Builders of machine-tending cells need a six-axis industrial robot arm that lifts workpieces of up to 25 kg between lathes, presses and moulding machines. They buy it from a supplier of automation equipment and build it into cells of their own, often several a month. It must therefore fit their present pedestals and controllers, and their own fitters must be able to service it.

Hoses that hang beside the wrist snag on machine doors. Tool lines must run through the forearm and out of the middle of the tool face. Cells run in two or three shifts, in coolant mist and chips.

The maker has a general machine shop with sheet-metal work, welding, grinding, cylindrical gear cutting, coating and assembly. Suppliers nearby offer castings of all kinds, forgings, extrusions, mouldings, sintered and rubber parts, circuit boards and catalogue drives.

| Need | Target or limit |
|---|---|
| Payload | 25 kg |
| Reach, first axis to wrist centre | 1,831 mm |
| Load moments on axes 4, 5 and 6 | 52, 52 and 32 N m |
| Speed, axes 1 to 3 | at least 180°/s |
| Speed, axes 4 and 5; axis 6 | at least 360°/s; 600°/s |
| Travel, axes 1, 4 and 5 | at least ±150°, ±180° and ±120° |
| Repeatability | 0.05 mm |
| Mass without controller | at most 300 kg |
| Supply from the controller | three-phase 200 V, 1 kW on average |
| Sealing | body IP54, forearm and wrist IP67 |
| Tool lines | up to 10 mm thick each |
| Pedestal | four M16 bolts on a 290 mm square |
| Volume | 3,000 a year |
| Cost to make, without controller | at most €9,000 |

# The design

## The load at full stretch

The payload weighs 245 N. A moment of 52 N m puts its centre 52/245 = 0.212 m from axis 5. I set the shoulder 75 mm forward of axis 1, the lower arm at 840, the elbow offset at 215 and the forearm at 890. Reach is 75 + 840 + √(215² + 890²) = 1,831 mm.

At full stretch the load hangs √(215² + 1,102²) = 1,123 mm from the elbow, which is 275 N m. At the shoulder it is 245 × 1.963 = 481 N m. With estimated link masses the arm's own weight brings these to about 485 and 1,300 N m. The castings must be weighed to confirm that.

## One arm, with its elbow motor on board

A parallel link would keep the J3 motor down on the turret. That motor weighs 5.5 kg and costs J2 only 5.5 × 9.81 × 0.84 = 45 N m, about 3% of its rating. A second link with its bearings isn't worth that.

A forked lower arm would need a bearing on the left, where the J2 motor stands. One arm on the right is enough, because the bought cycloidal reducers contain their own output bearings.

At J1 a motor on the axis would block the cables. It stands 115 mm aside and drives a hollow reducer through gears of 25 and 90 teeth. The cables rise through a tube of 54 mm bore.

## A wrist with a hole through it

| Drive for axes 5 and 6 | Outcome |
|---|---|
| Motors at the elbow, two tubes round the 60 mm liner | With 3 mm walls and 2 mm gaps they reach 80 mm. The slim end of the forearm is 82 inside, so bearings don't fit |
| Hollow strain-wave units | Compact, but two more costly bought units against the €9,000 |
| Worm gears, about 50% efficient | J5 gives 1.9 × 65.6 × 0.5 = 62 N m; it needs 77 |
| Single-start hypoid gears, motors beside the passage | J5 gives 1.9 × 65.6 × 0.7 = 87 N m: chosen |

J5 needs 77 N m because the bevel pair to the flange puts 38/48 of J6's moment on it: 52 + 25. The better efficiency also helps the 1 kW supply. J4 uses a hypoid pair too, round a hollow spindle.

| Axis | Ratio | Needs, N m | Gives, N m | Motor speed (limit 5,000 rpm) |
|---|---|---|---|---|
| J1 | 132.3 | acceleration only | 980 | 4,630 at 210°/s |
| J2 | 141 | about 1,300 | 1,400 | 4,935 at 210°/s |
| J3 | 121 | about 485 | 490, by its reducer | 4,940 at 245°/s |
| J4 | 61.8 | 52 | 104 | 4,330 at 420°/s |
| J5 | 65.6 | 77 | 87 | 4,590 at 420°/s |
| J6 | 31.8 | 32 | 36, by its current limit | 3,820 at 720°/s |

At 105 to 1 J3 would give 480 N m, about 1% short in its worst pose, though its peak is 1,200 N m. Its reducer therefore has 121 to 1: the motor gives 480 × 121/105 = 553 N m, so the reducer's own 490 N m is the limit, and J3 still reaches 245°/s. That leaves 5 N m, less than the guess in the masses, so the castings must be weighed before this reducer is ordered. J5 also turns the J6 gear train. At 600 and 360°/s together, in the adding sense, the J6 motor would need 3,930 + 1,865 = 5,795 rpm with J5's spur gears of 22 and 38 teeth. J6 therefore has 25 and 35 teeth on the same centres: 5,795 × (35/25)/(38/22) = 4,697 rpm, and 1.9 × 31.8 × 0.7 = 42 N m still covers its 32. Only when J6 runs faster than 610°/s must the controller hold J5 below its full 420°/s, down to 280°/s at J6's full 720°/s.

## Iron up to the elbow, aluminium beyond

The lower arm has 7 mm iron walls. Aluminium is 2.4 times less stiff, so it would need 17 mm and save only about a tenth of the weight. The forearm is the opposite case. Its 6 mm aluminium wall would become 2.5 mm in iron, too thin for sand casting. At a castable 5 mm it would weigh twice as much, and J3 can't carry that.

| Pieces | Material | Process |
|---|---|---|
| Base | grey iron | sand cast, milled |
| Turret, lower arm | ductile iron | sand cast, milled |
| Elbow, forearm and wrist housings | A356 | sand cast on cores, milled |
| Tilting housing, three covers | A356 | gravity die cast, milled |
| J4 drive housing, motor plates | 6061 | milled from plate |
| Spur gears | 16MnCr5 | turned, hobbed, case hardened |
| J4 spindle, J5 hub, tool flange | 42CrMo4 | turned |
| Bearing cap and nuts, spacers, J6 nose, cable tube | C45 | turned |
| Clamp ring, J6 retainer | C45 | laser cut; retainer ground |
| Plates, brackets, flat covers | S235 | laser cut |
| Gaskets, grommet | NBR | cut on a steel-rule die |
| Partition, liner, conduit socket | 6061 | turned or cut from tube |
| Conduit ball; stop pin | acetal; S355 | turned |
| Battery board | FR4 | from a board supplier |

At 3,000 a year, patterns and gravity dies pay, while pressure dies would tie up much more money. Castings mostly get 1.2 to 2° of draft, and about 3 mm of stock on the sand-cast seats. The gear shop cuts only cylindrical teeth, so hypoid and bevel sets are bought as lapped pairs. Motors, reducers, bearings and seals come from catalogues.

## Lines that bend all day

The outer harness is 25 mm thick and should bend no tighter than 3.5 × 25 = 87.5 mm. It loops 860 mm at J2 and 765 at J3. I estimate its tightest bends at 91 and 88.5 mm, so paint marks on its sleeve, not yet in the model, must show the fitter both lengths at the clips. They still need a flexing test.

At J4 the wrist motors' leads lie in the elbow drum as a clock spring, wound 1,060°. Travel of ±200° changes that to between 860 and 1,260°.

At J5 a plain 43 mm hose would need a radius of three diameters, 129 mm, and there is no room for it. A closed ball-link chain with stops at 58 mm takes its place. At five line diameters it suits lines up to 11 mm. Its tail slides in the liner, and its front end hangs in a ball.

## When the software limit fails

A soft 35 mm steel pin under the turret meets an M16 screw head on the base at 170.6° either way. It bends at about 35³/6 × 355 / 80 = 32 kN and is then replaced. J2 and J3 have threads for optional stop blocks. J4, J5 and J6 have only their software limits. Past them J4 can tear its leads, J5 the chain and J6 the tool lines, so all three still need a stop.

## Assembly and service

The turret goes on the base with its reducer and centre wheel inside. The lower arm follows with both its reducers, then the J1 and J2 motors, then the elbow and its drives. The forearm is bolted on from inside the drum. The wrist is built on a bench, where picked shims set backlash and clamp the bearings, and then slides into the forearm. Its tilting head, with the tool flange, is built aside and bolted on afterwards. Harness, leads and covers come last.

Each motor comes out with its gear and its brake. At J2 and J3 the arm would drop, so a hoist must hold it in a sling until the motor is back: round the elbow for J2, with the lower arm level, and round the forearm's wrist end for J3. J2 loads the sling more, with at most 1,300/0.84 = 1.55 kN, and a sling for 500 kg carries 4.9. At J4, J5 and J6 the tool could swing down, so it must come off first. Grease ports have screw plugs, and the J2 and J3 nipples are reached through plugs in the lower arm.

## Check against the brief

| Target | Verdict |
|---|---|
| Payload | To be tested: in the worst pose J3 has only 490 − 485 = 5 N m in hand and J2 1,400 − 1,300 = 100, and the castings must be weighed to confirm it |
| Reach | Met: 1,831 mm |
| Wrist moments | Drives suffice if J5's gears reach 77/(1.9 × 65.6) = 62% efficiency. To be worked out and tested: the pinions' threads, with 260/0.062 = 4.2 kN at peak on J4's and 180/0.044 = 4.1 kN on J5's thinner one |
| Speeds | Met: at 180, 360 and 600°/s the fastest motor, J6's with J5 turning too, runs at 4,697 of 5,000 rpm |
| Travel | To be tested: the layout allows J1 ±170°, J4 ±200° and J5 ±140°, but cables, leads and chain must prove that they last |
| Repeatability | To be tested. One 0.02 mm shim step of play at J5 moves the flange 0.02 × 90/44 = 0.04 of the 0.05 mm, so the allowed backlash must be worked out first |
| Mass | Not shown: 250 kg, of at most 300, is an estimate until the castings are weighed |
| Supply | 200 V met; average draw to be tested. Buyers must say whether their controllers take these motors and encoders |
| Sealing | To be tested |
| Tool lines | To be tested: the chain takes lines up to 11 mm, but it rubs on the wrist's edge, which needs a rounded guard that isn't in the model yet |
| Pedestal | Met: 4,900 N m over the 410 mm diagonal is 12 kN on one M16, whose proof load in class 8.8 is 91 kN |
| Volume | The processes suit 3,000 a year; machining hours and suppliers' capacity are still to be worked out |
| Cost | Not costed: quotes must be added up against the €9,000. Hypoid gears in the wrist, sand castings and our own spur gears serve it |
| Two or three shifts | Life of reducers, gears and bearings still to be calculated |

Two more points stay open. The bore leaves no room on the tool flange for an ISO 9409-1 hole pattern, so many tools need an adapter; the buyers must be asked about it. The large castings' machined outer edges have no chamfer and need deburring by hand.

design.py (build123d, millimetres) builds the pieces and their assembly, and ends with product, the parts list, where each made piece names the folder of its shop programs. Its other words: bodies: what moves as one, the first standing still; joins: how the copies of a body hold; joints: a tree, each at 0 in the pose drawn; couples: gears, screws, belts and cables; cables: drawn only; order: each copy with the way it comes from, and how far; show: about six seconds of the product at work; stands: false if it is held, hung or bolted down; mounted: what a wall, door or bench holds; yearly: how many are made in a year; spec: the ratings, loads, sizes and flows of such a product; drives: what moves each axis; tools: tool points with their payload; tolerances: datums, sizes and fits that matter, by piece. Part 1 of 5:

FILE: design.py
"""Six-axis handling robot with a hollow wrist: 25 kg payload, 1831 reach.

Each link has its own frame: X forward, Y to the robot's left, Z up, with the lower arm upright and the forearm level.
"""
import math
from collections import defaultdict, namedtuple
from functools import cache
from itertools import accumulate

from build123d import *


# ---------------------------------------------------------------- axes and pose
SHOULDER_X, SHOULDER_Z = 75, 425
ARM_LENGTH, ELBOW_OFFSET, FOREARM_LENGTH, FLANGE_X = 840, 215, 890, 90
ARM_LEAN, FOREARM_DIP, WRIST_DIP = -24, 45, 45
LIMITS = {"J1": (-170, 170), "J2": (-100, 160), "J3": (-85, 185), "J4": (-200, 200), "J5": (-140, 140), "J6": (-270, 270)}
POSE = {"J1": 0, "J2": ARM_LEAN, "J3": ARM_LEAN - FOREARM_DIP, "J4": 0, "J5": -WRIST_DIP, "J6": 0}

BASE = Rot(0, 0, -90)
ARM = BASE * Pos(SHOULDER_X, 0, SHOULDER_Z) * Rot(0, ARM_LEAN, 0)
ELBOW = ARM * Pos(0, 0, ARM_LENGTH) * Rot(0, -POSE["J3"], 0)
FOREARM = ELBOW * Pos(0, 0, ELBOW_OFFSET)
WRIST = FOREARM * Pos(FOREARM_LENGTH, 0, 0)
TILT = WRIST * Rot(0, WRIST_DIP, 0)

# ---------------------------------------------------------------- shop sizes
STOCK, COVER_STOCK = 3, 1.5  # on castings
DRAFT, LEAST_DRAFT = 1.5, 1.2
LEAD_IN = 0.5  # chamfer of seats, spigots and shaft ends
PLAY, WIDE_PLAY = 0.04, 0.15  # comes off a spigot in a bored seat, and in a milled one
SQUEEZED = 0.8  # of a rubber seal's free thickness
GASKET_SHEET, CORD, THIN_CORD, FINE_CORD = 1, 2.5, 1.5, 1
GASKET, GROOVE = SQUEEZED * GASKET_SHEET, SQUEEZED * CORD
SHIM = 0.5  # picked at assembly, in steps of 0.02, to set a gear's backlash or to clamp a bearing
BACKLASH = 0.05  # in modules, off each tooth
LAPPED_PLAY, TIP_CLEARANCE = 0.04, 0.3  # of a hypoid or bevel pair, before its shim is picked
TIGHT = 0.02  # goes on a shaft that is pressed into a bearing or a hub
SLOT_ROOM, DOWEL_ZONE = 0.3, 0.019  # a dowel's room each way in a slot; the zone for the axes of a pair of round dowel holes
PITCH = {3: 0.5, 4: 0.7, 5: 0.8, 6: 1, 8: 1.25, 10: 1.5, 12: 1.75, 16: 2}
CLEARANCE = {3: 3.4, 4: 4.5, 5: 5.5, 6: 6.6, 8: 9, 10: 11, 12: 13.5, 16: 18}
COUNTERBORE = {4: 8, 5: 9.5, 6: 11, 8: 15, 10: 18, 12: 20, 16: 36}
CAP_HEAD = {3: (5.5, 2.5), 4: (7, 3), 5: (8.5, 4), 6: (10, 5), 8: (13, 6), 10: (16, 8), 12: (18, 10), 16: (24, 14)}  # ISO 4762: head, key
BUTTON_HEAD = {3: (5.7, 2), 5: (9.5, 3), 6: (10.5, 4), 8: (14, 5)}  # ISO 7380
END_WASHER = {3: (15, 1, 8), 5: (20, 1.5, 12), 6: (25, 2, 12), 8: (32, 3, 20)}  # outside, thickness, length of its screw; it closes the keyway

# Machined features. "at" is a plane on the face, its z pointing out of the metal; "above" is the stock cleared over that plane.
Holes = namedtuple("Holes", "name at points d depth screw thread pitch sink reamed above", defaults=(0, 0, 0, None, False, 0))
Bore = namedtuple("Bore", "name at d depth fit centre above", defaults=(False, (0, 0), 0))
Pocket = namedtuple("Pocket", "name at circles depth above", defaults=(0, 0))
# A turned piece: (diameter, length) steps from z = 0, outside and inside.
Turned = namedtuple("Turned", "outside inside edge", defaults=((), LEAD_IN))
Gear = namedtuple("Gear", "module teeth start width")
# A ring and its single-start pinion, left-handed if the offset is negative. head, tip, face: the thread's diameter, start and length; toe, heel: the teeth's radii.
Hypoid = namedtuple("Hypoid", "teeth offset lead head depth flanks toe heel tip face")
Key = namedtuple("Key", "width height length sunk hub")  # DIN 6885 A: depths in shaft and hub
Ring = namedtuple("Ring", "bore outside width")  # a bearing or a seal
WASHER = {5: Ring(5.3, 10, 1), 10: Ring(10.5, 20, 2)}  # ISO 7089; under the joint screws that bear on cast aluminium
CENTRE = [(0, 0)]


def top(z, x=0, y=0):
    return Plane((x, y, z), (1, 0, 0), (0, 0, 1))


def right(y, x=0, z=0):
    return Plane((x, y, z), (1, 0, 0), (0, -1, 0))


def front(x, y=0, z=0):
    return Plane((x, y, z), (0, 1, 0), (1, 0, 0))


def back(plane):
    """The same face seen from its other side; points on it are flipped()."""
    return Plane(plane.origin, plane.x_dir, -plane.z_dir)


def flipped(points):
    return [(p[0], -p[1], *p[2:]) for p in reversed(points)]


def on(plane, x=0, y=0, z=0, turn=0):
    return Plane(plane.location * Pos(x, y, z) * Rot(0, 0, turn))


def polar(radius, angle, centre=(0, 0)):
    return centre[0] + radius * math.cos(math.radians(angle)), centre[1] + radius * math.sin(math.radians(angle))


def radial(plane, radius, angle):
    """A face on a round about the plane's z, looking outward."""
    origin = on(plane, *polar(radius, angle)).origin
    return Plane(origin, plane.z_dir, origin - plane.origin)


def meshing(plane, toward, gear=None):
    """The turn on a plane that points a tooth at the mate's centre, or, given the gear, a gap."""
    x, y, _ = plane.to_local_coords(Vector(toward))
    return math.degrees(math.atan2(y, x)) + (180 / gear.teeth if gear else 0)


def bolt_circle(d, count, start=0):
    return [polar(d / 2, start + 360 * k / count) for k in range(count)]


def corners(x, y):
    return [(x, y), (-x, y), (-x, -y), (x, -y)]


def oblong(x0, x1, y0, y1, r):
    """The four corner circles of a rounded rectangle."""
    return [(x1 - r, y1 - r, r), (x0 + r, y1 - r, r), (x0 + r, y0 + r, r), (x1 - r, y0 + r, r)]


def grown(circles, by):
    return [(x, y, r + by) for x, y, r in circles]


def slope(angle):
    return math.tan(math.radians(angle))


def tapped(name, at, points, screw, thread, through=False, pitch=0, sink=None, above=0):
    pitch = pitch or PITCH[screw]
    return Holes(name, at, points, screw - pitch, thread if through else thread + 3 * pitch, screw, thread, pitch, sink, False, above)


def clear(name, at, points, screw, depth, sunk=None, above=0):
    return Holes(name, at, points, CLEARANCE[screw], depth, screw, sink=None if sunk is None else (COUNTERBORE[screw], sunk), above=above)


def dowels(name, at, points, d, depth):
    return Holes(name, at, points, d, depth, reamed=True)


def sealed_bore(name, at, d, depth, cord):
    """A fitted bore with a recess at its mouth, in which the mating face squeezes an O-ring."""
    recess = SQUEEZED * cord
    return [Bore("O-ring seat", at, d + 2.8 * cord, recess), Bore(name, on(at, z=-recess), d, depth - recess, True)]


# ---------------------------------------------------------------- bought drives
Motor = namedtuple("Motor", "name side length cap flange pilot spigot circle screw shaft reach tap key grams rating")
KEY_8, KEY_6, KEY_5, KEY_4, KEY_3 = Key(8, 7, 25, 4, 3.3), Key(6, 6, 20, 3.5, 2.8), Key(5, 5, 12, 3, 2.3), Key(4, 4, 10, 2.5, 1.8), Key(3, 3, 16, 1.8, 1.4)
MAIN_MOTOR = Motor("Main motor", 130, 252, 34, 14, 110, 4, 145, 8, 24, 41, 8, KEY_8, 14000, "2.7 kW, 12 N m at stall, 36 peak, up to 5000 rpm, 200 V 13 A")
ELBOW_MOTOR = Motor("J3 motor", 90, 200, 30, 10, 80, 3, 100, 6, 19, 34, 6, KEY_6, 5500, "1.4 kW, 5.4 N m at stall, 15 peak, up to 5000 rpm, 200 V 7 A")
ROLL_MOTOR = Motor("J4 motor", 80, 124, 24, 8, 70, 3, 90, 5, 14, 26, 5, KEY_5, 2900, "0.75 kW, 2.4 N m at stall, 7 peak, up to 5000 rpm, 200 V 4.4 A")
WRIST_MOTOR = Motor("Wrist motor", 60, 160, 22, 7, 50, 3, 70, 4, 9, 30, 3, KEY_3, 2200, "0.6 kW, 1.9 N m at stall, 5.7 peak, up to 5000 rpm, 200 V 3.8 A")
SHAFT_SHOULDER = 1  # stands proud of the spigot, so that a gear runs clear of the end shield
MOTOR_BEVEL = 0.31  # of the side: the body is an octagon
POWER_SOCKET, SMALL_POWER_SOCKET, SIGNAL_SOCKET = (22, 14), (16, 9), (10, 6)  # diameter, height: no power plug fits an encoder
# For each plug: its socket, and where the lead leaves it.
PLUGS = {"Power plug": (POWER_SOCKET, (34, 0, 26)), "Angled power plug": (SMALL_POWER_SOCKET, (20, 0, 14)), "Straight power plug": (SMALL_POWER_SOCKET, (0, 0, 28)),
         "Angled plug": (SIGNAL_SOCKET, (16, 0, 10.5)), "Straight plug": (SIGNAL_SOCKET, (0, 0, 20))}

# Cycloidal reducers of J2 and J3: z = 0 on the carrier's face, z toward the lower arm.
Reducer = namedtuple("Reducer", "name outside gap flange pilot body length carrier spigot hub neck case_screw case_holes screw holes dowel nipple draw_bolt ratio grams rating")
J2_REDUCER = Reducer("J2 reducer", 238, 12, 16, 200, 190, 78, 198, 100, 40, 56, 10, bolt_circle(218, 16, 11.25), 12,
                     [polar(84, 90 * k + a) for k in range(4) for a in (-22, 0, 22)], [polar(78, 45)], (-18, -41), 100, 141, 17000, "1400 N m")
J3_REDUCER = Reducer("J3 reducer", 166, 9, 30, 140, 130, 68, 138, 70, 30, 26, 6, bolt_circle(153, 12, 15), 10,
                     [polar(56, 90 * k + a) for k in range(4) for a in (-17, 17)], [polar(58, 45)], (0, 30), 60, 121, 7000, "490 N m")
DRAW_BOLT_SUNK = 17  # from the back of the case to the seat of the input gear's draw bolt
J1_REDUCER_RATIO = 36.75

FOOT, FOOT_THICK, FLOOR_BOLTS = 343, 24, 290
BASE_SEAT, BASE_DECK, BASE_TOP = 190, 26, 244
BOX_REAR, BOX_HALF, BOX_TOP = -250, 118, 160
STOP_RADIUS, STOP_FOOT = 180, 161  # the turret's stop pin meets the base's stop screw just past either end of J1, under the sweep of arm and harness
STOP_PIN = (35, 132)  # soft steel: an overrun at full speed bends it, and it is then renewed
TUBE_D, TUBE_BORE, TUBE_SEAT, TUBE_TOP = 60, 54, 172, 311
HARNESS_D = 25
TUBE_LEADS = {"harness": (-7, -9, HARNESS_D / 2), "J1 power": (-6, 16, 6.5), "J1 encoder": (-18, 8, 3.5), "J2 power": (11, 13, 6.5), "J2 encoder": (19, -2, 3.5)}  # x, y, r
J1_SPIGOT = 100
J1_CARRIER_HOLES, J1_DOWEL = bolt_circle(144, 12, 15), [(72, 0)]
PLATE_FACE, PLATE_THICK = back(front(BOX_REAR, z=81)), 4
PLATE_OUTLINE, PLATE_WINDOW = oblong(-112, 112, -73, 73, 8), oblong(-92, 92, -55, 55, 12)
PLATE_SCREWS = corners(100, 64) + [(0, 64), (0, -64)]
CEILING, TUBE_BUSH = back(top(BASE_SEAT - BASE_DECK)), Ring(48, 64, 10)  # the leads turn freely in the bush
EARTH_THREAD, LUG_END = tapped("earth thread", CEILING, [(-104, -34)], 6, 12, sink=(36, 0), above=5), (-16, 0, 5.5)
BASE_BOLTS = clear("carrier screws", CEILING, J1_CARRIER_HOLES, 12, BASE_DECK + 4, sunk=0, above=5)
STOP_HOLE = tapped("stop screw thread", top(STOP_FOOT, -STOP_RADIUS), CENTRE, 16, 29)
SOLE_SEAT, SOLE_COVER, SOLE_OPENING = back(top(7)), Ring(0, 308, 2), 272
SOLE_THREADS = tapped("sole cover threads", SOLE_SEAT, bolt_circle(294, 8, 22.5), 5, 9)
BASE_DRAIN = Holes("drain", radial(top(BASE_SEAT + 1), 145, 270), CENTRE, 8, 24)  # empties the trough round the J1 reducer
BASE_CUTS = [
    Pocket("sole", back(top(0)), oblong(-290, 205, -205, 205, 40), above=6.5),
    Bore("sole cover seat", SOLE_SEAT, SOLE_COVER.outside + 2, 0, above=SOLE_SEAT.origin.Z),
    SOLE_THREADS, BASE_BOLTS, EARTH_THREAD,
    Bore("carrier seat", top(BASE_SEAT), 190, 0, above=STOCK + 1),
    Bore("carrier pilot", top(BASE_SEAT), J1_SPIGOT, 5, True),
    Bore("cable way", top(BASE_SEAT - 5), TUBE_BORE, BASE_DECK),
    Bore("tube seat", top(BASE_SEAT - 5), TUBE_D, BASE_SEAT - 5 - TUBE_SEAT, True),
    dowels("carrier dowel", top(BASE_SEAT), J1_DOWEL, 8, 10),
    clear("floor bolts", top(FOOT_THICK - 2), corners(FLOOR_BOLTS / 2, FLOOR_BOLTS / 2), 16, FOOT_THICK, sunk=0, above=4),
    Bore("stop boss", STOP_HOLE.at, 40, 0, above=STOCK + 1),
    STOP_HOLE,
    Pocket("plate seat", PLATE_FACE, oblong(-150, 150, -110, 110, 40), above=6),
    tapped("plate threads", PLATE_FACE, PLATE_SCREWS, 6, 12),
]
STOP = Turned([(STOP_PIN[0] - PLAY, STOP_PIN[1])], edge=1)
CABLE_TUBE = Turned([(TUBE_D + 0.09, 14), (TUBE_D, TUBE_TOP - TUBE_SEAT - 14)], [(TUBE_BORE, TUBE_TOP - TUBE_SEAT)], 0.8)
# On the connector plate; its y points down.
SOCKET_PLACE, SOCKET_INSERT, SOCKET_FLANGE = (-40, 0), 14, (44, 113, 5)
SOCKET_CUTOUT, SOCKET_SCREWS = oblong(-17.5, 17.5, -43, 43, 3), corners(16, 51.5)  # for a size 16 B bulkhead housing
BATTERY_PLACE, BATTERY_SCREWS, BATTERY_DEPTH, BATTERY_OUTLINE = (40, -6), [(0, 37), (0, -37)], 54, oblong(-31, 31, -31, 31, 12)
BATTERY_EARS = (24, 86, 5)
BATTERY_LID_THREADS = tapped("lid threads", top(BATTERY_DEPTH), [(25, 0), (-25, 0)], 4, 10)
CELL_PLACES, CELL = corners(14, 14), (26, 50)  # IEC R14
BOARD_SIZE, BOARD_THICK, BOARD_HOLES, BOARD_STAND = (56, 40), 1.6, corners(23.5, 15.5), 10
BOARD_PLACE, BATTERY_LEAD_HOLE = (40, -22), (40, 16)
BOARD_PLUGS = [(10, -11), (-10, 11)]  # from the cells, to the encoders
AIR_PLACE = (74, 41)
# Screwed fittings: thread, its length, hexagon, body, height, bore.
AIR_COUPLING, GLAND, TOOL_SOCKET, HARNESS_GLAND = (12, 12, 14, 13, 16, 6), (16, 8, 20, 18, 20, 9.5), (20, 10, 27, 25, 26, 0), (32, 12, 36, 33, 30, HARNESS_D)
PLATE_CUTS = [
    tapped("socket threads", top(PLATE_THICK, *SOCKET_PLACE), SOCKET_SCREWS, 4, PLATE_THICK + 2, True),
    tapped("battery case threads", top(PLATE_THICK, *BATTERY_PLACE), BATTERY_SCREWS, 4, PLATE_THICK + 2, True),
    tapped("standoff threads", top(PLATE_THICK, *BOARD_PLACE), BOARD_HOLES, 3, PLATE_THICK + 2, True),
    tapped("air coupling thread", top(PLATE_THICK), [AIR_PLACE], AIR_COUPLING[0], PLATE_THICK + 2, True, 1),
    Holes("battery lead way", top(PLATE_THICK), [BATTERY_LEAD_HOLE], 8, PLATE_THICK + 1),
]

# ---------------------------------------------------------------- turret
TURRET_SOLE, TURRET_PARTING, DECK_TOP, J1_MOTOR_SEAT = 250, 296, 303, 306
J2_FACE, J2_MOTOR_FACE, SHOULDER_RADIUS, HOOD_RADIUS, HOOD_START = -116, -55, 124, 132, -68
J1_PINION, J1_WHEEL = Gear(2, 25, 0, 20), Gear(2, 90, 0, 16)
J1_MOTOR_ANGLE = 131
J1_MOTOR_AT = polar((J1_PINION.teeth + J1_WHEEL.teeth) * J1_WHEEL.module / 2, J1_MOTOR_ANGLE)
J1_MOTOR_PLANE = on(top(J1_MOTOR_SEAT), *J1_MOTOR_AT, turn=J1_MOTOR_ANGLE)
J2_PLANE = right(J2_FACE, SHOULDER_X, SHOULDER_Z)
J2_MOTOR_PLANE = on(back(right(J2_MOTOR_FACE, SHOULDER_X, SHOULDER_Z)), turn=90)
DECK = [(194, 68, 19), (*J1_MOTOR_AT, 96), (0, 0, 138), (193, -106, 20)]
DECK_SOLE = [(160, 30, 30), (*polar(80, J1_MOTOR_ANGLE), 84), (0, 0, 128), (170, -92, 28)]
J1_CASE_HOLES = bolt_circle(232, 16, J1_MOTOR_ANGLE + 11.25)[1:-1]  # none under the pinion
J1_CASE_PILOT, J1_FLANGE_Z, J1_WHEEL_Z = 200, 228, 266
J1_CARRIER_THREADS = tapped("carrier threads", back(top(BASE_SEAT)), J1_CARRIER_HOLES, 12, 22, True)
J1_SLEEVE_THREADS = tapped("wheel threads", top(J1_WHEEL_Z), bolt_circle(106, 6), 6, 7.5, True)
J1_BEARING, J1_SEAL, J2_SEAL = Ring(80, 100, 10), Ring(TUBE_D, 80, 8), Ring(J2_REDUCER.hub, 62, 7)
J1_BEARING_Z, J1_SEAL_TOP, INPUT_SEAL_DEPTH = 286, 307, 16


def motor_seat(motor, plane, thread, cord=0):
    pilot = ("motor pilot", plane, motor.pilot, motor.spigot + 1)
    return [*(sealed_bore(*pilot, cord) if cord else [Bore(*pilot, True)]),
            tapped("motor threads", plane, bolt_circle(motor.circle, 4, 45), motor.screw, thread)]


J2_BOLTS = clear("carrier screws", J2_MOTOR_PLANE, J2_REDUCER.holes, 12, J2_MOTOR_FACE - J2_FACE + 1, sunk=19)
EYE_HOLE = tapped("eyebolt thread", top(SHOULDER_Z + 107), [(SHOULDER_X - 50, -84)], 10, 20, sink=(48, 0), above=26)
# One M10 eye carries 230 kg, so a second goes in here for lifting
LIFTING_HOLE = tapped("second eyebolt thread", top(TURRET_PARTING + 24), [DECK[0][:2]], 10, 20, sink=(48, 0), above=46)
STOP_SEAT = Bore("stop pin seat", back(top(TURRET_SOLE, STOP_RADIUS)), STOP_PIN[0], 45, True)
STOP_LOCK = tapped("stop pin set screw", front(STOP_RADIUS + STOP_PIN[0] / 2 + 12, z=TURRET_SOLE + 15), CENTRE, 6, 14, True, above=2)
J1_GREASE = tapped("J1 grease ports", top(DECK_TOP - 1), [polar(78, 40), polar(78, 200)], 8, 19, True, 1, (14, 0), 3)
J2_OUTLET = tapped("J2 grease outlet", radial(on(J2_PLANE, z=-21), SHOULDER_RADIUS, 135), CENTRE, 10, 12, pitch=1)._replace(depth=102)
HOOD_THREADS = [tapped("equipment thread", front(*at), CENTRE, 6, 10, above=1) for at in ((207, -10, 420), (208.5, 18, 371))]
CLIP_POST = 404
TURRET_CLIP = tapped("harness clip thread", top(CLIP_POST), [(-107, -49)], 6, 12, sink=(30, 0), above=STOCK + 1)
# A bar on the sole holds the harness under the lower arm's hub, where the J2 loop starts
LOOP_FACE, LOOP_OUTLINE = on(back(top(TURRET_SOLE)), 55, 178, turn=-35), oblong(-12, 162, -12, 12, 6)
LOOP_THREADS = tapped("loop bracket threads", LOOP_FACE, [(120, 0), (150, 0)], 6, 14)
GROMMET_SEAT, GROMMET = top(320), Ring(64, 88, 3)
GROMMET_THREADS = tapped("grommet threads", GROMMET_SEAT, bolt_circle(76, 4, 45), 4, 8)
TURRET_CUTS = [
    Pocket("sole", back(top(TURRET_SOLE)), oblong(-175, 235, -185, 170, 40), above=STOCK + 1),
    Bore("reducer pilot", back(top(TURRET_SOLE)), J1_CASE_PILOT, 9, True),
    Bore("gear chamber", back(top(TURRET_SOLE + 9)), 192, 26),
    Bore("bearing seat", back(top(J1_BEARING_Z - 1)), J1_BEARING.outside, J1_BEARING.width + 1, True),
    Bore("seal seat", back(top(J1_BEARING_Z + J1_BEARING.width)), J1_SEAL.outside, 11, True),
    Bore("inner ring relief", back(top(J1_BEARING_Z + J1_BEARING.width)), 93, 1.5),
    Bore("cable way", back(top(J1_SEAL_TOP)), 66, 15),
    tapped("case threads", back(top(TURRET_SOLE)), flipped(J1_CASE_HOLES), 10, 21),
    STOP_SEAT, LOOP_THREADS,
    Pocket("J1 motor seat", J1_MOTOR_PLANE, oblong(-66, 74, -74, 74, 12), above=STOCK + 1),
    *motor_seat(MAIN_MOTOR, J1_MOTOR_PLANE, 13, FINE_CORD),
    Bore("pinion chamber", on(J1_MOTOR_PLANE, z=-5), 60, 39),
    Bore("pinion screw relief", on(J1_MOTOR_PLANE, z=-44), 34, 7),
    EYE_HOLE, LIFTING_HOLE, J1_GREASE, TURRET_CLIP, GROMMET_THREADS,
    Pocket("J2 carrier seat", J2_PLANE, oblong(-175, 175, DECK_TOP + 1 - SHOULDER_Z, 165, 26), above=10),
    Bore("carrier pilot", J2_PLANE, J2_REDUCER.spigot, 5, True),
    dowels("carrier dowel", J2_PLANE, J2_REDUCER.dowel, 8, 10),
    Bore("J2 motor seat", J2_MOTOR_PLANE, 194, 0, above=10),
    *motor_seat(MAIN_MOTOR, J2_MOTOR_PLANE, 13),
    Bore("input gear way", on(J2_MOTOR_PLANE, z=-5), 50, 53),
    Bore("input seal seat", on(J2_MOTOR_PLANE, z=-5), J2_SEAL.outside, INPUT_SEAL_DEPTH - 5, True),
    J2_BOLTS,
]
J1_PINION_BLANK = Turned([(54, J1_PINION.width), (40, 17)], [(MAIN_MOTOR.shaft, 37)])
J1_WHEEL_BLANK = Turned([(184, J1_WHEEL.width), (86, 4), (J1_BEARING.bore, J1_BEARING.width)], [(76, 4), (66, 26)])
J1_WHEEL_HOLES = clear("sleeve screws", top(J1_WHEEL.width), J1_SLEEVE_THREADS.points, 6, J1_WHEEL.width + 1, sunk=7)

# ---------------------------------------------------------------- lower arm
ARM_CREASE, ARM_WALL = -190, 7
HUB_RADIUS, HEAD_RADIUS = 125, 88
J3_FACE, J3_MOTOR_FACE = -92, -62
HEAD = (0, ARM_LENGTH)
# The widest line, from the hub's tip to the head's: x, z, how far the outer and the inner flat lie inside it, and the crease's roundness.
ARM_FRONT = [*[(*polar(HUB_RADIUS, a), 66, 2.5, 5) for a in (-65, -35, -5, 25)], (*polar(HUB_RADIUS, 50), 66, 2.5, 6),
             (46, 126, 64, 4, 7), (14, 166, 60, 8, 8), (-20, 225, 56, 14, 9), (-52, 305, 52, 20, 10), (-73, 410, 50, 23, 10), (-73, 520, 48, 23, 12),
             (-46, 625, 46, 20, 14), (-6, 708, 46, 12, 16), (38, 759, 46, 4, 18), *[(*polar(HEAD_RADIUS, a, HEAD), 46, 2.5, 20) for a in (-35, 0, 32, 65)]]
ARM_REAR = [*[(*polar(HUB_RADIUS, a), 66, 2.5, 5) for a in (-65, -95, -125, -150)],
            (-138, 5, 74, 5, 6), (-165, 85, 68, 10, 7), (-188, 170, 58, 15, 8), (-205, 260, 48, 20, 9), (-214, 350, 42, 23, 10), (-215, 440, 43, 23, 10),
            (-204, 540, 46, 23, 12), (-178, 640, 50, 20, 14), (-145, 730, 50, 14, 16), (-111, 810, 48, 8, 18),
            *[(*polar(HEAD_RADIUS, a, HEAD), 46, 2.5, 20) for a in (152, 122, 93, 65)]]
ARM_OUTER = [(-60, -254), (380, -266), (600, -262), (900, -218)]  # z, y of the outer flat
ARM_INNER = [(190, -141), (420, -126), (600, -126), (740, -128)]
ARM_J2_SEAT = back(right(J2_FACE - J2_REDUCER.gap - J2_REDUCER.flange))
ARM_J3_SEAT = back(right(J3_FACE - J3_REDUCER.gap - J3_REDUCER.flange, z=ARM_LENGTH))
CLAMP_FACES = [on(right(-260), -118, 85, turn=18), on(right(-254), -108, 726, turn=-18)]
CLAMP_SCREWS, CLAMP_THICK = [(0, 36), (0, -36)], 6
CLAMP_OUTLINE = [(0, 36, 10), (-26, 8, 6), (-26, -8, 6), (0, -36, 10)]
CLIP_HOLE = tapped("clip thread", top(CLAMP_THICK), CENTRE, 6, CLAMP_THICK + 2, True)
CLIP_EYE = (-26, 0, 15.5)
# A grease gun reaches each reducer's nipple through the arm
GREASE_ACCESS = [Holes("grease access", right(y, z=z), [reducer.nipple], 25, 24) for reducer, y, z in ((J3_REDUCER, -230, ARM_LENGTH), (J2_REDUCER, -265, 0))]
# For the optional stop blocks, which meet the turret's deck and the elbow's boss
STOP_THREADS = [tapped("J2 stop threads", back(right(ARM_INNER[0][1])), flipped([polar(r, 120) for r in (155, 185)]), 10, 15, above=1),
                tapped("J3 stop threads", back(right(ARM_INNER[-1][1])), flipped([polar(r, 240, HEAD) for r in (112, 140)]), 10, 15, above=1)]
ARM_CUTS = [
    Pocket("J2 case seat", ARM_J2_SEAT, [(0, 0, HUB_RADIUS + 5)], above=STOCK + 2),
    Bore("J2 case pilot", ARM_J2_SEAT, J2_REDUCER.pilot, 9, True),
    tapped("J2 case threads", ARM_J2_SEAT, J2_REDUCER.case_holes, 10, 21),
    Pocket("J3 case seat", ARM_J3_SEAT, [(0, 0, HEAD_RADIUS + 5)], above=STOCK + 2),
    Bore("J3 case pilot", ARM_J3_SEAT, J3_REDUCER.pilot, 9, True),
    tapped("J3 case threads", ARM_J3_SEAT, J3_REDUCER.case_holes, 6, 13),
    *[Pocket("clamp seat", face, [(*p, 20) for p in CLAMP_SCREWS], above=STOCK + 1) for face in CLAMP_FACES],
    *[tapped("clamp threads", face, CLAMP_SCREWS, 6, 14) for face in CLAMP_FACES],
    *GREASE_ACCESS, *STOP_THREADS,
]

# ---------------------------------------------------------------- elbow
DRUM_REAR, DRUM_EDGE, DRUM_FRONT, DRUM_RADIUS, DRUM_NOSE = 108, 160, 246, 118, 88
PAD_TOP, PAD_HALF = 122, 38
NECK = [(0, 0, 92), (222, 32, 24), (220, 170, 22), (140, 170, 20), (100, 132, -20), (-30, 92, 20)]
NECK_SIDE = [(0, 0, 89), (108, -8, 22), (146, 168, 12), (134, 168, 11), (100, 132, -23), (-30, 92, 17)]
NECK_LEFT, NECK_FOLD, NECK_RIGHT = 38, -46, -89
STOP_BOSS, NECK_BOSS = (-33, 100), (153, 47)  # the first meets the optional J3 stop block
NECK_THREAD = tapped("equipment thread", top(110.5), [(-22, -50)], 5, 7, above=1)
J3_PLANE, J3_MOTOR_PLANE = right(J3_FACE), back(right(J3_MOTOR_FACE))
J3_SEAL = Ring(J3_REDUCER.hub, 47, 7)
J4_BEARING, J4_SEAL, PARTITION_SEAL = Ring(90, 125, 18), Ring(110, 130, 8), Ring(95, 115, 8)
J4_BEARING_X, J4_SHOULDER = DRUM_FRONT - SHIM - 2 * J4_BEARING.width, 116
PARTITION_X, CHAMBER_D = 149, 144
DRUM_FACE, CAP_FACE = back(front(DRUM_REAR, z=ELBOW_OFFSET)), front(DRUM_FRONT, z=ELBOW_OFFSET)
PARTITION_FACE = back(front(PARTITION_X, z=ELBOW_OFFSET))
DRUM_SCREWS = [polar(111, a) for a in (35, -15, -60, -120, -165, 145)]
DRUM_COVER_THICK, DRUM_FLAT = 3, 95  # the cover's lower edge, under the J4 axis
MOTOR_SLANT, J4_PINION_X = 30, 184
SLANT = Plane((J4_PINION_X, 0, ELBOW_OFFSET), (0, *polar(1, 90 - MOTOR_SLANT)), (0, *polar(1, -MOTOR_SLANT)))  # z along the J4 motor
DRIVE_FLOOR, DRIVE_SPLIT, J4_MOTOR_SEAT, BAY_MOUTH, BAY_COVER_TOP = 86, 98, 110, 180, 238
J4_PINION, J4_WHEEL, J4_HYPOID = Gear(1.25, 22, 9, 14), Gear(1.25, 34, 1.5, 12), Hypoid(40, -40, 7.5, 20, 4, (15, 30), 56, 68, 38.5, 22.5)
J4_OFFSET = -J4_HYPOID.offset
J4_MOTOR_AT = (J4_OFFSET - (J4_PINION.teeth + J4_WHEEL.teeth) * J4_WHEEL.module / 2, 0)
SHAFT_BEARING, CONE_WIDTH, CUP_WIDTH = Ring(15, 35, 11.75), 11, 10  # ISO 355 taper roller bearing 30202
CONE_SUNK, SPACER_LENGTH = SHAFT_BEARING.width - CONE_WIDTH, 4
J4_SHAFT_SHOULDER, J4_NUT = 64.5, Ring(12, 22, 4)  # DIN 981 KM1: it clamps wheel, cones and spacer against the shoulder
J4_CUPS = (J4_SHAFT_SHOULDER + SHAFT_BEARING.width, J4_SHAFT_SHOULDER + CONE_WIDTH + SPACER_LENGTH - CONE_SUNK)  # back to back
J4_WHEEL_Z = J4_CUPS[1] + SHAFT_BEARING.width
BAY, BAY_INSIDE = (-71, 80, -53, 53), oblong(-62, 72, -45, 45, 16)
BAY_SCREWS = [(72, 45), (-63, 45), (-63, -45), (72, -45)]
GEAR_ROOM, GEAR_ROOM_DEPTH, DRIVE_NOSE = [(J4_OFFSET, 0, 24), (*J4_MOTOR_AT, 17)], 8, 44
DRIVE_SCREWS = [(56.5, 29), (-46.5, 29), (-46.5, -29), (56.5, -29)]
DRIVE_DOWELS, DRIVE_LID_SCREWS = [(63, 20), (-48, 0)], [(-47, 14), (-47, -14)]
PANEL_ANGLE, PANEL_ALONG, PANEL_OUT = 26, 150, 95
PANEL_FACE = on(Plane((0, 0, 0), (math.cos(math.radians(PANEL_ANGLE)), 0, math.sin(math.radians(PANEL_ANGLE))),
                      (math.sin(math.radians(PANEL_ANGLE)), 0, -math.cos(math.radians(PANEL_ANGLE)))), PANEL_ALONG, 3, PANEL_OUT)
PANEL_OUTLINE, PANEL_WINDOW, PANEL_SCREWS = oblong(-55, 55, -36, 36, 6), oblong(-42, 42, -24, 24, 10), corners(48, 29)
TOOL_SOCKET_PLACE, TOOL_AIR_PLACE = (-18, 0), (22, 0)
PANEL_CUTS = [tapped("socket thread", top(PLATE_THICK), [TOOL_SOCKET_PLACE], TOOL_SOCKET[0], PLATE_THICK + 2, True, 1),
              tapped("air coupling thread", top(PLATE_THICK), [TOOL_AIR_PLACE], AIR_COUPLING[0], PLATE_THICK + 2, True, 1)]
J3_BOLTS = clear("carrier screws", J3_MOTOR_PLANE, J3_REDUCER.holes, 10, J3_MOTOR_FACE - J3_FACE + 1, above=STOCK + 1)._replace(sink=(WASHER[10].outside + 1, 13))
J3_OUTLET = tapped("J3 grease outlet", radial(on(J3_PLANE, z=-9.5), NECK_SIDE[0][2], 180), CENTRE, 8, 10, pitch=1, above=1)._replace(depth=72)
HARNESS_ENTRY = tapped("harness entry", right(NECK_FOLD - 2), [(212, 52)], 32, 18, True, 1.5, (44, 0), 24)
J3_GLANDS = tapped("J3 lead glands", back(right(NECK_LEFT - 1)), flipped([(104, -9), (104, 25)]), 16, 10, True, 1.5, (26, 0), 3)
J4_GREASE = [tapped("J4 grease port", Plane((172, *polar(DRUM_RADIUS - 7, a, (0, ELBOW_OFFSET))), (1, 0, 0), (0, *polar(1, a))), CENTRE, 8, 16, True, 1, (12, 0), 8)
             for a in (155, 58)]
ELBOW_CUTS = [
    Pocket("J3 carrier seat", J3_PLANE, [(0, 0, 78)], above=STOCK + 1),
    Bore("carrier pilot", J3_PLANE, J3_REDUCER.spigot, 5, True),
    dowels("carrier dowel", J3_PLANE, J3_REDUCER.dowel, 8, 10),
    HARNESS_ENTRY,
    Bore("J3 motor seat", J3_MOTOR_PLANE, 126, 0, above=STOCK + 1),
    *motor_seat(ELBOW_MOTOR, J3_MOTOR_PLANE, 12),
    Bore("input gear way", on(J3_MOTOR_PLANE, z=-4), 38, 23),
    Bore("input seal seat", on(J3_MOTOR_PLANE, z=-4), J3_SEAL.outside, INPUT_SEAL_DEPTH - 4, True),
    J3_BOLTS, J3_GLANDS,
    Pocket("cap seat", CAP_FACE, [(0, 0, DRUM_NOSE + 12)], above=STOCK + 3),
    *sealed_bore("J4 bearing seat", CAP_FACE, J4_BEARING.outside, 2 * (J4_BEARING.width + SHIM), THIN_CORD),
    Bore("bearing shoulder", on(CAP_FACE, z=-2 * (J4_BEARING.width + SHIM)), J4_SHOULDER, 9),
    tapped("cap threads", CAP_FACE, bolt_circle(150, 8, 22.5), 5, 13),
    Pocket("drum cover seat", DRUM_FACE, oblong(-150, 150, -155, DRUM_FLAT + 2, 26), above=STOCK + 4),
    tapped("drum cover threads", DRUM_FACE, DRUM_SCREWS, 5, 11),
    Bore("partition seat", PARTITION_FACE, 170, 0, above=STOCK + 1),
    *sealed_bore("gear chamber", PARTITION_FACE, CHAMBER_D, J4_BEARING_X - 5.5 - PARTITION_X, THIN_CORD),
    tapped("partition threads", PARTITION_FACE, bolt_circle(157, 6, 0), 4, 8),
    Pocket("J4 cover seat", on(SLANT, z=BAY_MOUTH), oblong(-90, 100, -72, 72, 26), above=STOCK + 1),
    Pocket("drive seat", on(SLANT, z=DRIVE_FLOOR), oblong(-59, 70, -43, 43, 11), above=STOCK + 1),
    Bore("grease way", on(SLANT, z=DRIVE_FLOOR), 30, 20, centre=J4_MOTOR_AT),  # opens into the gear chamber, whose grease so reaches the spur gears
    Bore("drive pilot", on(SLANT, z=DRIVE_FLOOR), DRIVE_NOSE, 22, True, (J4_OFFSET, 0)),
    Bore("pinion way", on(SLANT, z=DRIVE_FLOOR - 22), 36, 21, centre=(J4_OFFSET, 0)),
    tapped("drive threads", on(SLANT, z=DRIVE_FLOOR), DRIVE_SCREWS, 5, 14),
    tapped("J4 cover threads", on(SLANT, z=BAY_MOUTH), BAY_SCREWS, 4, 11),
    Pocket("panel seat", PANEL_FACE, grown(PANEL_OUTLINE, 20), above=STOCK + 2),
    tapped("panel threads", PANEL_FACE, PANEL_SCREWS, 4, 9),
    Pocket("equipment pad", top(ELBOW_OFFSET + PAD_TOP), oblong(80, 210, -65, 65, 26), above=STOCK + 2),
    tapped("equipment threads", top(ELBOW_OFFSET + PAD_TOP), [(x, y) for x in (120, 170) for y in (-25, 25)], 6, 9),
    *[Holes("grease way", port.at, CENTRE, 7, 42) for port in J4_GREASE], *J4_GREASE,
]
LINER_D, PASSAGE = 60, 57
SPINDLE_CIRCLE, SPINDLE_END, J4_RING_REAR = 76, 266, 194
SPINDLE_BOLTS, SPINDLE_SCREWS = bolt_circle(SPINDLE_CIRCLE, 6), bolt_circle(SPINDLE_CIRCLE, 2, 90)
LEAD_ANGLES, LEAD_WAY = (150, 30, 210, 330), 9  # power and encoder of J5, then of J6
LEAD_HOLES, SPINDLE_DOWEL = [polar(SPINDLE_CIRCLE / 2, a) for a in LEAD_ANGLES], [(0, 47)]
SPINDLE_LENGTH, J4_RING_DOWELS = SPINDLE_END - J4_BEARING_X, bolt_circle(SPINDLE_CIRCLE, 2, 105)
SPINDLE = Turned([(J4_BEARING.bore + TIGHT, 2 * J4_BEARING.width + SHIM), (100, 3), (J4_SEAL.bore, 13), (J4_SEAL.bore - WIDE_PLAY, 4)], [(LINER_D + 2, SPINDLE_LENGTH)])
SPINDLE_CUTS = [clear("forearm screws", top(SPINDLE_LENGTH), SPINDLE_BOLTS, 8, SPINDLE_LENGTH + 1), Holes("lead ways", top(SPINDLE_LENGTH), LEAD_HOLES, LEAD_WAY, SPINDLE_LENGTH + 1),
                dowels("forearm dowel", top(SPINDLE_LENGTH), SPINDLE_DOWEL, 5, 8), tapped("ring gear threads", back(top(0)), SPINDLE_SCREWS, 5, 11),
                dowels("ring gear dowels", back(top(0)), J4_RING_DOWELS, 4, 5)]
J4_CAP = Turned([(166, 15)], [(J4_SHOULDER, 6), (J4_SEAL.outside, 9)], 0.8)
J4_CAP_HOLES = clear("cap screws", top(15), bolt_circle(150, 8, 22.5), 5, 16, sunk=5)
PARTITION = Turned([(CHAMBER_D - WIDE_PLAY, 4), (168, 6)], [(101, 2), (PARTITION_SEAL.outside, PARTITION_SEAL.width)])
PARTITION_HOLES = clear("partition screws", top(10), bolt_circle(157, 6, 0), 4, 7)
# The leads of J5 and J6 cross J4 laced side by side into one flat band. It lies free in the drum, wound one way like a clock spring,
# and is held only at its ends: by a clip under one of the partition's screws, and by a tie on the liner
LEAD_CLIP_SCREW, LEAD_CLIP_EYE, LEAD_BUNDLE = 1, (-14, 0, 9.7), 15
BAND_START, BAND_RADIUS, BAND_WRAP = -60 * LEAD_CLIP_SCREW, PARTITION_HOLES.points[0][0] - LEAD_CLIP_EYE[0], 1060
LEAD_BEND, BAND_LIFT = 5.5, 6  # each lead turns forward on a radius of so many diameters; the innermost turn rises over them
LEAD_TIE, LEAD_TIE_SEAT = (4.8, 1.3), on(front(140), turn=-7)
J4_PINION_BLANK = Turned([(22, J4_PINION.start), (30, J4_PINION.width)], [(ROLL_MOTOR.shaft, 23)], 0.3)
J4_WHEEL_BLANK = Turned([(20, J4_WHEEL.start), (45, J4_WHEEL.width)], [(J4_NUT.bore, J4_WHEEL.start + J4_WHEEL.width)], 0.3)
J4_NUT_RECESS = Bore("nut recess", top(J4_WHEEL.start + J4_WHEEL.width), 30, 3)
J4_NUT_Z = J4_WHEEL_Z + J4_WHEEL.start + J4_WHEEL.width - J4_NUT_RECESS.depth
# The J4 drive housing and its lid: z = 0 where they meet.
DRIVE_FLANGE, DRIVE_LID = oblong(-57, 69, -35, 35, 11), oblong(-57, 69, -41, 41, 11)
DRIVE_STEPS = [(DRIVE_FLANGE, DRIVE_SPLIT - DRIVE_FLOOR), ([(J4_OFFSET, 0, (DRIVE_NOSE - PLAY) / 2)], 32)]
NOSE_END, GEAR_FLOOR = back(top(-DRIVE_STEPS[-1][1], J4_OFFSET)), top(-GEAR_ROOM_DEPTH, J4_OFFSET)
LID_THICK = J4_MOTOR_SEAT - DRIVE_SPLIT
LID_MOTOR_FACE = top(LID_THICK, *J4_MOTOR_AT)
DRIVE_HOUSING_CUTS = [
    Bore("front bearing seat", NOSE_END, SHAFT_BEARING.outside, J4_CUPS[0] - DRIVE_SPLIT + DRIVE_STEPS[-1][1], True),
    Pocket("gear room", top(0), GEAR_ROOM, GEAR_ROOM_DEPTH),
    Bore("bearing shoulder", GEAR_FLOOR, 29, 15),
    Bore("rear bearing seat", GEAR_FLOOR, SHAFT_BEARING.outside, DRIVE_SPLIT - GEAR_ROOM_DEPTH - J4_CUPS[1], True),
    Bore("grease way", top(-GEAR_ROOM_DEPTH), 24, 5, centre=J4_MOTOR_AT),
    clear("drive screws", top(0), DRIVE_SCREWS, 5, 13),
    dowels("lid dowels", top(0), DRIVE_DOWELS, 4, 7),
    tapped("lid threads", top(0), DRIVE_LID_SCREWS, 4, 14, True),
]
DRIVE_BOLTS = clear("drive screws", top(LID_THICK), DRIVE_SCREWS, 5, LID_THICK + 1)
LID_BOLTS = clear("lid screws", top(LID_THICK), DRIVE_LID_SCREWS, 4, LID_THICK + 1, sunk=3.5)
DRIVE_LID_CUTS = [
    *sealed_bore("motor pilot", LID_MOTOR_FACE, ROLL_MOTOR.pilot, 4.5, FINE_CORD),  # it opens into the gear room: the motor comes out with its pinion
    tapped("motor threads", LID_MOTOR_FACE, bolt_circle(ROLL_MOTOR.circle, 4, 45), 5, LID_THICK + 2, True),
    DRIVE_BOLTS, LID_BOLTS,
    Pocket("gear room", back(top(0)), GEAR_ROOM, GEAR_ROOM_DEPTH),
    dowels("lid dowels", back(top(0)), flipped(DRIVE_DOWELS), 4, 6),
]

# ---------------------------------------------------------------- forearm
FOREARM_REAR, BULGE_START, BULGE_FULL, TUBE_END, FOREARM_FRONT = 263, 275, 365, 640, 686
FOREARM_WALL, ROOT_RADIUS, TUBE_RADII, BULGE_INNER = 6, 66, (60, 47), -12
BULGE = [(-38, 51, 20), (-110, 61, 8), (-119.5, 34, 10), (-120.5, 0, 10)]  # the upper corner circles of the motor bulge: y, z, r
COVER_SLANT, COVER_ENDS, COVER_WALL = 8, (-112, 260), 3.5
COVER_FACE = Plane((415, -73, 0), (*polar(1, -COVER_SLANT), 0), (*polar(1, -90 - COVER_SLANT), 0))
COVER_SCREWS = [(x, z) for x in (0, 121, 242) for z in (63.5, -63.5)]
COVER_GASKET = [(255, 64.4, 4.5), (-55, 50, 20), (-80, 48.5, 20), (-101.5, 55, 10)]

COVER_WINDOW = [(242, 52, 10), (-30, 42, 20), (-84, 14, 14), (-84, -14, 14), (-30, -42, 20), (242, -52, 10)]
# J5 turns the J6 train too, so J6 has the lower ratio; both pairs have the same centres
WRIST_PINION = {"J5": Gear(1, 22, 0, 11), "J6": Gear(1, 25, 0, 11)}
WRIST_WHEEL = {"J5": Gear(1, 38, 0, 10), "J6": Gear(1, 35, 0, 10)}
WRIST_CENTRES = (WRIST_PINION["J5"].teeth + WRIST_WHEEL["J5"].teeth) * WRIST_WHEEL["J5"].module / 2
HYPOID = {"J5": Hypoid(38, -30, 5.6, 17.6, 3, (15, 35), 39, 49.5, 26, 19), "J6": Hypoid(18, 18, 8, 17.6, 3, (15, 38), 24.5, 33, 15, 19)}
SHAFT_AT = {"J5": (-97, -HYPOID["J5"].offset), "J6": (-100.5, -HYPOID["J6"].offset)}  # hypoid pinions: y, z; that of J6 passes over the teeth of J5
MOTOR_AT = {axis: (SHAFT_AT[axis][0] + math.sqrt(WRIST_CENTRES ** 2 - (z - SHAFT_AT[axis][1]) ** 2), z) for axis, z in (("J5", 31), ("J6", -31))}
OUTER_BOLTS, INNER_BOLTS = [(-117, 47), (-119, 4), (-117, -47)], [(-22, 52), (-22, -52)]
WRIST_DOWELS, MOTOR_PLATE_SCREWS = [(-28, 38), (-121, -34)], [(-110, 58), (-110, -58), (-30, -39)]
MOTOR_PLATE_THICK, PINION_WAY = 10, 28  # each motor comes out with its pinion
FOREARM_FACE = front(FOREARM_FRONT)
WRIST_FLANGE = 7
FOREARM_BOLTS = clear("wrist screws", back(front(FOREARM_FRONT - WRIST_FLANGE)), flipped(OUTER_BOLTS), 6, WRIST_FLANGE + 1)
LINER_PEG = 9  # from the liner's end to the screw whose tip keys it
LINER_SCREW = tapped("liner screw", back(right(TUBE_RADII[1] - 2, TUBE_END - LINER_PEG)), CENTRE, 5, 18, True, sink=(11, 0), above=4)
LINER_CLAMP_SCREWS = [polar(38.5, a) for a in (-55, 55)]
FOREARM_CUTS = [
    Pocket("root face", back(front(FOREARM_REAR)), [(0, 0, ROOT_RADIUS + 8)], above=STOCK + 1),
    Bore("spindle pilot", back(front(FOREARM_REAR)), J4_SEAL.bore, SPINDLE_END - FOREARM_REAR, True),
    Bore("liner seat", back(front(SPINDLE_END)), LINER_D + 0.3, 22, True),
    tapped("spindle threads", back(front(SPINDLE_END)), SPINDLE_BOLTS, 8, 23, True),
    Holes("lead ways", back(front(SPINDLE_END)), LEAD_HOLES, LEAD_WAY, 22),
    dowels("spindle dowel", back(front(SPINDLE_END)), flipped(SPINDLE_DOWEL), 5, 9),
    Pocket("cover seat", COVER_FACE, oblong(*COVER_ENDS, -95, 95, 11), above=70),
    tapped("cover threads", COVER_FACE, COVER_SCREWS, 4, 8.5),
    *[Pocket("screw notch", right(y + 5.5, FOREARM_FRONT - WRIST_FLANGE, z), oblong(-19, 0, -8.5, 8.5, 3.3), above=20) for y, z in OUTER_BOLTS],
    Pocket("wrist face", FOREARM_FACE, oblong(-155, 15, -95, 95, 26), above=STOCK + 1),
    Pocket("motor window", FOREARM_FACE, oblong(-104, -36.5, -62, 62, 7), 23),
    Pocket("tube end", front(TUBE_END), oblong(BULGE_INNER, 70, -85, 85, 11), above=FOREARM_FRONT - TUBE_END + STOCK + 1),
    Bore("conduit scoop", FOREARM_FACE, LINER_D + 4, FOREARM_FRONT - TUBE_END),
    Bore("liner seat", front(TUBE_END), LINER_D + 0.3, 20, True),
    FOREARM_BOLTS._replace(at=FOREARM_FACE, points=OUTER_BOLTS),
    tapped("wrist threads", FOREARM_FACE, INNER_BOLTS, 6, 14),
    dowels("wrist dowels", FOREARM_FACE, WRIST_DOWELS, 5, 7),
    tapped("liner clamp threads", front(TUBE_END), LINER_CLAMP_SCREWS, 4, 10),
    LINER_SCREW,
]
LINER_REAR, V_RING = DRUM_REAR - 13, Ring(LINER_D, 70, 7)
LINER = Turned([(LINER_D, TUBE_END - LINER_REAR)], [(PASSAGE, TUBE_END - LINER_REAR)])
LINER_HOLE = clear("peg hole", front(LINER_D / 2, z=TUBE_END - LINER_REAR - LINER_PEG), CENTRE, 5, 3)
MOTOR_PLATE_OUTLINE = [(BULGE_INNER - 5, 53, 5), *BULGE, *flipped(BULGE[:-1]), (BULGE_INNER - 5, -53, 5)]
MOTOR_PLATE_BOLTS = clear("plate screws", back(top(0)), flipped(MOTOR_PLATE_SCREWS), 4, MOTOR_PLATE_THICK + 1, sunk=4.5)
MOTOR_PLATE_CUTS = [
    Bore("conduit scoop", back(top(0)), LINER_D + 4, MOTOR_PLATE_THICK + 1),
    *[cut for face in (back(top(0, *at)) for at in MOTOR_AT.values()) for cut in (
        *sealed_bore("motor pilot", face, WRIST_MOTOR.pilot, 4.5, FINE_CORD),
        Bore("pinion way", on(face, z=-4.5), PINION_WAY, 6.5),
        tapped("motor threads", face, bolt_circle(WRIST_MOTOR.circle, 4, 45), 4, MOTOR_PLATE_THICK + 2, True))],
    clear("wrist screws", back(top(0)), flipped(OUTER_BOLTS + INNER_BOLTS), 6, MOTOR_PLATE_THICK + 1),
    dowels("wrist dowels", back(top(0)), flipped(WRIST_DOWELS), 5, MOTOR_PLATE_THICK + 1),
    MOTOR_PLATE_BOLTS,
]
COVER_BOLTS = clear("cover screws", top(4), COVER_SCREWS, 4, 6, sunk=0, above=2)
FOREARM_COVER_CUTS = [Pocket("joint face", back(top(0)), oblong(COVER_ENDS[0] - 25, COVER_ENDS[1] + 25, -95, 95, 26), above=2), COVER_BOLTS]

# ---------------------------------------------------------------- wrist: the origin is its centre
WRIST_REAR = FOREARM_FRONT + MOTOR_PLATE_THICK - FOREARM_LENGTH
WRIST_RADIUS, WRIST_INNER, WRIST_SEAL_FACE = 70.5, -60, -57
HUB_FACE, J5_BEARING_Y, HUB_END, WRIST_CHAMBER = -56, -67.5, -77, 118
J5_BEARING, WRIST_BEARING, J5_SEAL = Ring(70, 100, 13), Ring(80, 96, 8), Ring(108, 122, 5)
J5_FLOOR = J5_BEARING_Y - J5_BEARING.width
IDLER_BEARING, IDLER_CUP_WIDTH, IDLER_SHOULDER = Ring(20, 37, 12), 9, 3  # ISO 355 taper roller bearing 32904
IDLER_CUPS = (HUB_END + IDLER_CUP_WIDTH + IDLER_SHOULDER, HUB_END + IDLER_CUP_WIDTH)  # back to back, on a shoulder in the J5 hub
IDLER_Y, IDLER_END = IDLER_CUPS[0] + IDLER_BEARING.width, IDLER_CUPS[1] - IDLER_BEARING.width
J5_SHOULDER, HUB_SHOULDER, WRIST_SHOULDER, CLAMP_FLOOR = 94, 78, 91, right(J5_FLOOR - SHIM)
# Each pinion runs in a needle bearing close behind its head; two taper bearings, face to face, take its thrust.
SPUR_FLOOR, REAR_BEARING_X, NEEDLE_X, NEEDLE_BEARING = -166, -156, -62, Ring(18, 24, 16)
FRONT_BEARING_X = REAR_BEARING_X + 2 * SHAFT_BEARING.width + SPACER_LENGTH
NUT_THREAD, NUT_PITCH, PINION_END, SPLINE = 36, 1.5, WRIST_REAR + 1, (6, 16, 4)  # ISO 14 spline 6 x 16 x 20: teeth, root, width
J5_RING_WEB, J5_RING_CIRCLE, J6_RING_WEB, J6_RING_HUB = 7, 54, 10, 13
J5_RING_THREADS = tapped("hub threads", back(top(0)), bolt_circle(J5_RING_CIRCLE, 6), 5, J5_RING_WEB + 0.5, True)
WAIST_X, WAIST_HALF, WAIST_RADIUS = -116, 59, 140
WRIST_COVER_SLANT, WRIST_COVER_HIGH = 12, 12
WRIST_COVER_FACE = Plane((0, -103, 0), (*polar(1, WRIST_COVER_SLANT), 0), (*polar(1, WRIST_COVER_SLANT - 90), 0))
WRIST_COVER = [(22, -13, 55), (22, 13, 55), (0, 1, 68), (-88, 22, 22), (-88, -22, 22), (0, -1, 68)]
WRIST_COVER_CROWN = [(22, -13, 36), (22, 13, 36), (0, 1, 49), (-80, 14, 14), (-80, -14, 14), (0, -1, 49)]
WRIST_COVER_SCREWS = [polar(63.7, -100), polar(74.5, -35), polar(74.5, 35), polar(63.7, 100), (-99, 34.5), (-99, -34.5)]
WRIST_FACE = back(front(WRIST_REAR))
WRIST_BOLTS = clear("forearm screws", front(WRIST_REAR + 13), INNER_BOLTS, 6, 14, sunk=0, above=22)
CLAMP_RING_SCREWS = bolt_circle(108, 8, 0)
J5_GREASE = tapped("wrist grease ports", top(WRIST_RADIUS - 3), [(-180, -92), (-20, -90)], 8, 10, False, 1, (12, 0), 5)
WRIST_CUTS = [
    Pocket("forearm face", WRIST_FACE, oblong(-155, 15, -95, 95, 26), above=STOCK + 3),
    *[cut for y, z in flipped(list(SHAFT_AT.values())) for cut in (
        Bore("wheel chamber", WRIST_FACE, 42, SPUR_FLOOR - WRIST_REAR, centre=(y, z)),
        Holes("pinion way", back(front(SPUR_FLOOR)), [(y, z)], 20, 128),
        Bore("taper bearing seat", back(front(SPUR_FLOOR)), SHAFT_BEARING.outside, FRONT_BEARING_X - SPUR_FLOOR, True, (y, z)),
        Holes("needle bearing seat", back(front(FRONT_BEARING_X)), [(y, z)], NEEDLE_BEARING.outside, NEEDLE_X - FRONT_BEARING_X, reamed=True),
        Holes("shaft way", back(front(FRONT_BEARING_X)), [(y, z)], NEEDLE_BEARING.outside + 1, 50),
        Holes("bearing nut thread", back(front(SPUR_FLOOR)), [(y, z)], SHAFT_BEARING.outside, REAR_BEARING_X - SPUR_FLOOR, NUT_THREAD, 9, NUT_PITCH))],
    *[Bore("pinion chamber", WRIST_FACE, PINION_WAY, SPUR_FLOOR - WRIST_REAR, centre=at) for at in flipped(list(MOTOR_AT.values()))],
    Bore("grease way", WRIST_FACE, 14, 20, centre=(SHAFT_AT["J5"][0], -(SHAFT_AT["J5"][1] + SHAFT_AT["J6"][1]) / 2)),  # joins the two wheel chambers
    tapped("forearm threads", WRIST_FACE, flipped(OUTER_BOLTS), 6, 15),
    tapped("plate threads", WRIST_FACE, flipped(MOTOR_PLATE_SCREWS), 4, 8),
    dowels("wrist dowels", WRIST_FACE, flipped(WRIST_DOWELS), 5, 8),
    WRIST_BOLTS,
    Pocket("cover seat", WRIST_COVER_FACE, oblong(-112, 105, -95, 95, 11), above=14),
    tapped("cover threads", WRIST_COVER_FACE, WRIST_COVER_SCREWS, 4, 7),
    Bore("gear chamber", CLAMP_FLOOR, WRIST_CHAMBER, 0, above=38),
    Bore("J5 bearing seat", CLAMP_FLOOR, J5_BEARING.outside, J5_BEARING.width + 2 * SHIM, True),
    Bore("bearing shoulder", right(J5_BEARING_Y + SHIM), J5_SHOULDER, 6),
    tapped("clamp ring threads", CLAMP_FLOOR, CLAMP_RING_SCREWS, 4, 7.5),
    Pocket("seal face", back(right(WRIST_SEAL_FACE)), [(0, 0, 74)], above=STOCK + 1),
    Bore("J5 seal seat", back(right(WRIST_SEAL_FACE)), J5_SEAL.outside, J5_SEAL.width, True),
    Bore("hub relief", back(right(WRIST_SEAL_FACE - J5_SEAL.width)), J5_SEAL.bore + 4, 1.5),
    Holes("grease ways", J5_GREASE.at, J5_GREASE.points, 5, 26), J5_GREASE,
]
WRIST_COVER_BOLTS = clear("cover screws", top(3.5), WRIST_COVER_SCREWS, 4, 5, sunk=0, above=10)
WRIST_COVER_CUTS = [Pocket("joint face", back(top(0)), oblong(-135, 105, -95, 95, 26), above=2), WRIST_COVER_BOLTS]
BAY_COVER_BOLTS = clear("cover screws", top(5), BAY_SCREWS, 4, 7, sunk=0, above=2)
BAY_COVER_CUTS = [Pocket("joint face", back(top(0)), oblong(-95, 105, -78, 78, 26), above=2), BAY_COVER_BOLTS]
WRIST_PINION_BLANK = {axis: Turned([(gear.module * (gear.teeth + 2), gear.width), (16, 16)], [(WRIST_MOTOR.shaft, 27)], 0.3) for axis, gear in WRIST_PINION.items()}
WRIST_WHEEL_BLANK = {axis: Turned([(gear.module * (gear.teeth + 2), gear.width), (20, 18)], [(10, 28)], 0.3) for axis, gear in WRIST_WHEEL.items()}
SPACER = Turned([(20, SPACER_LENGTH)], [(15.2, SPACER_LENGTH)], 0.3)  # at J4 it is picked by length to set the preload
IDLER_SPACER = Turned([(24, IDLER_SHOULDER)], [(20.2, IDLER_SHOULDER)], 0.3)  # between the cones; it is picked by length to set the preload
BEARING_NUT = Turned([(NUT_THREAD, 7), (NUT_THREAD - 2, 3)], [(24, 10)], 0.3)  # M36 x 1.5; it bears on the rear cup and sets the preload
BEARING_NUT_HOLES = Holes("spanner holes", back(top(0)), bolt_circle(29, 2), 2, 3)
CLAMP_RING, LOCK_NUT = Ring(J5_SHOULDER, WRIST_CHAMBER - 1, 4), Ring(10, 18, 7.6)
CLAMP_RING_HOLES = clear("ring screws", top(CLAMP_RING.width), CLAMP_RING_SCREWS, 4, CLAMP_RING.width + 1)
HUB_SPIGOT = 82
TILT_SCREWS, TILT_DOWEL = [polar(47.5, 85 + 38 * k) for k in range(6)], [(-47.5, 0)]
J5_HUB = Turned([(HUB_SPIGOT - PLAY, 3), (J5_SEAL.bore, 7), (HUB_SHOULDER, 4.5), (J5_BEARING.bore + TIGHT, J5_BEARING_Y - HUB_END)],
                [(IDLER_BEARING.outside, IDLER_BEARING.width), (32, IDLER_SHOULDER), (IDLER_BEARING.outside, IDLER_CUP_WIDTH)])
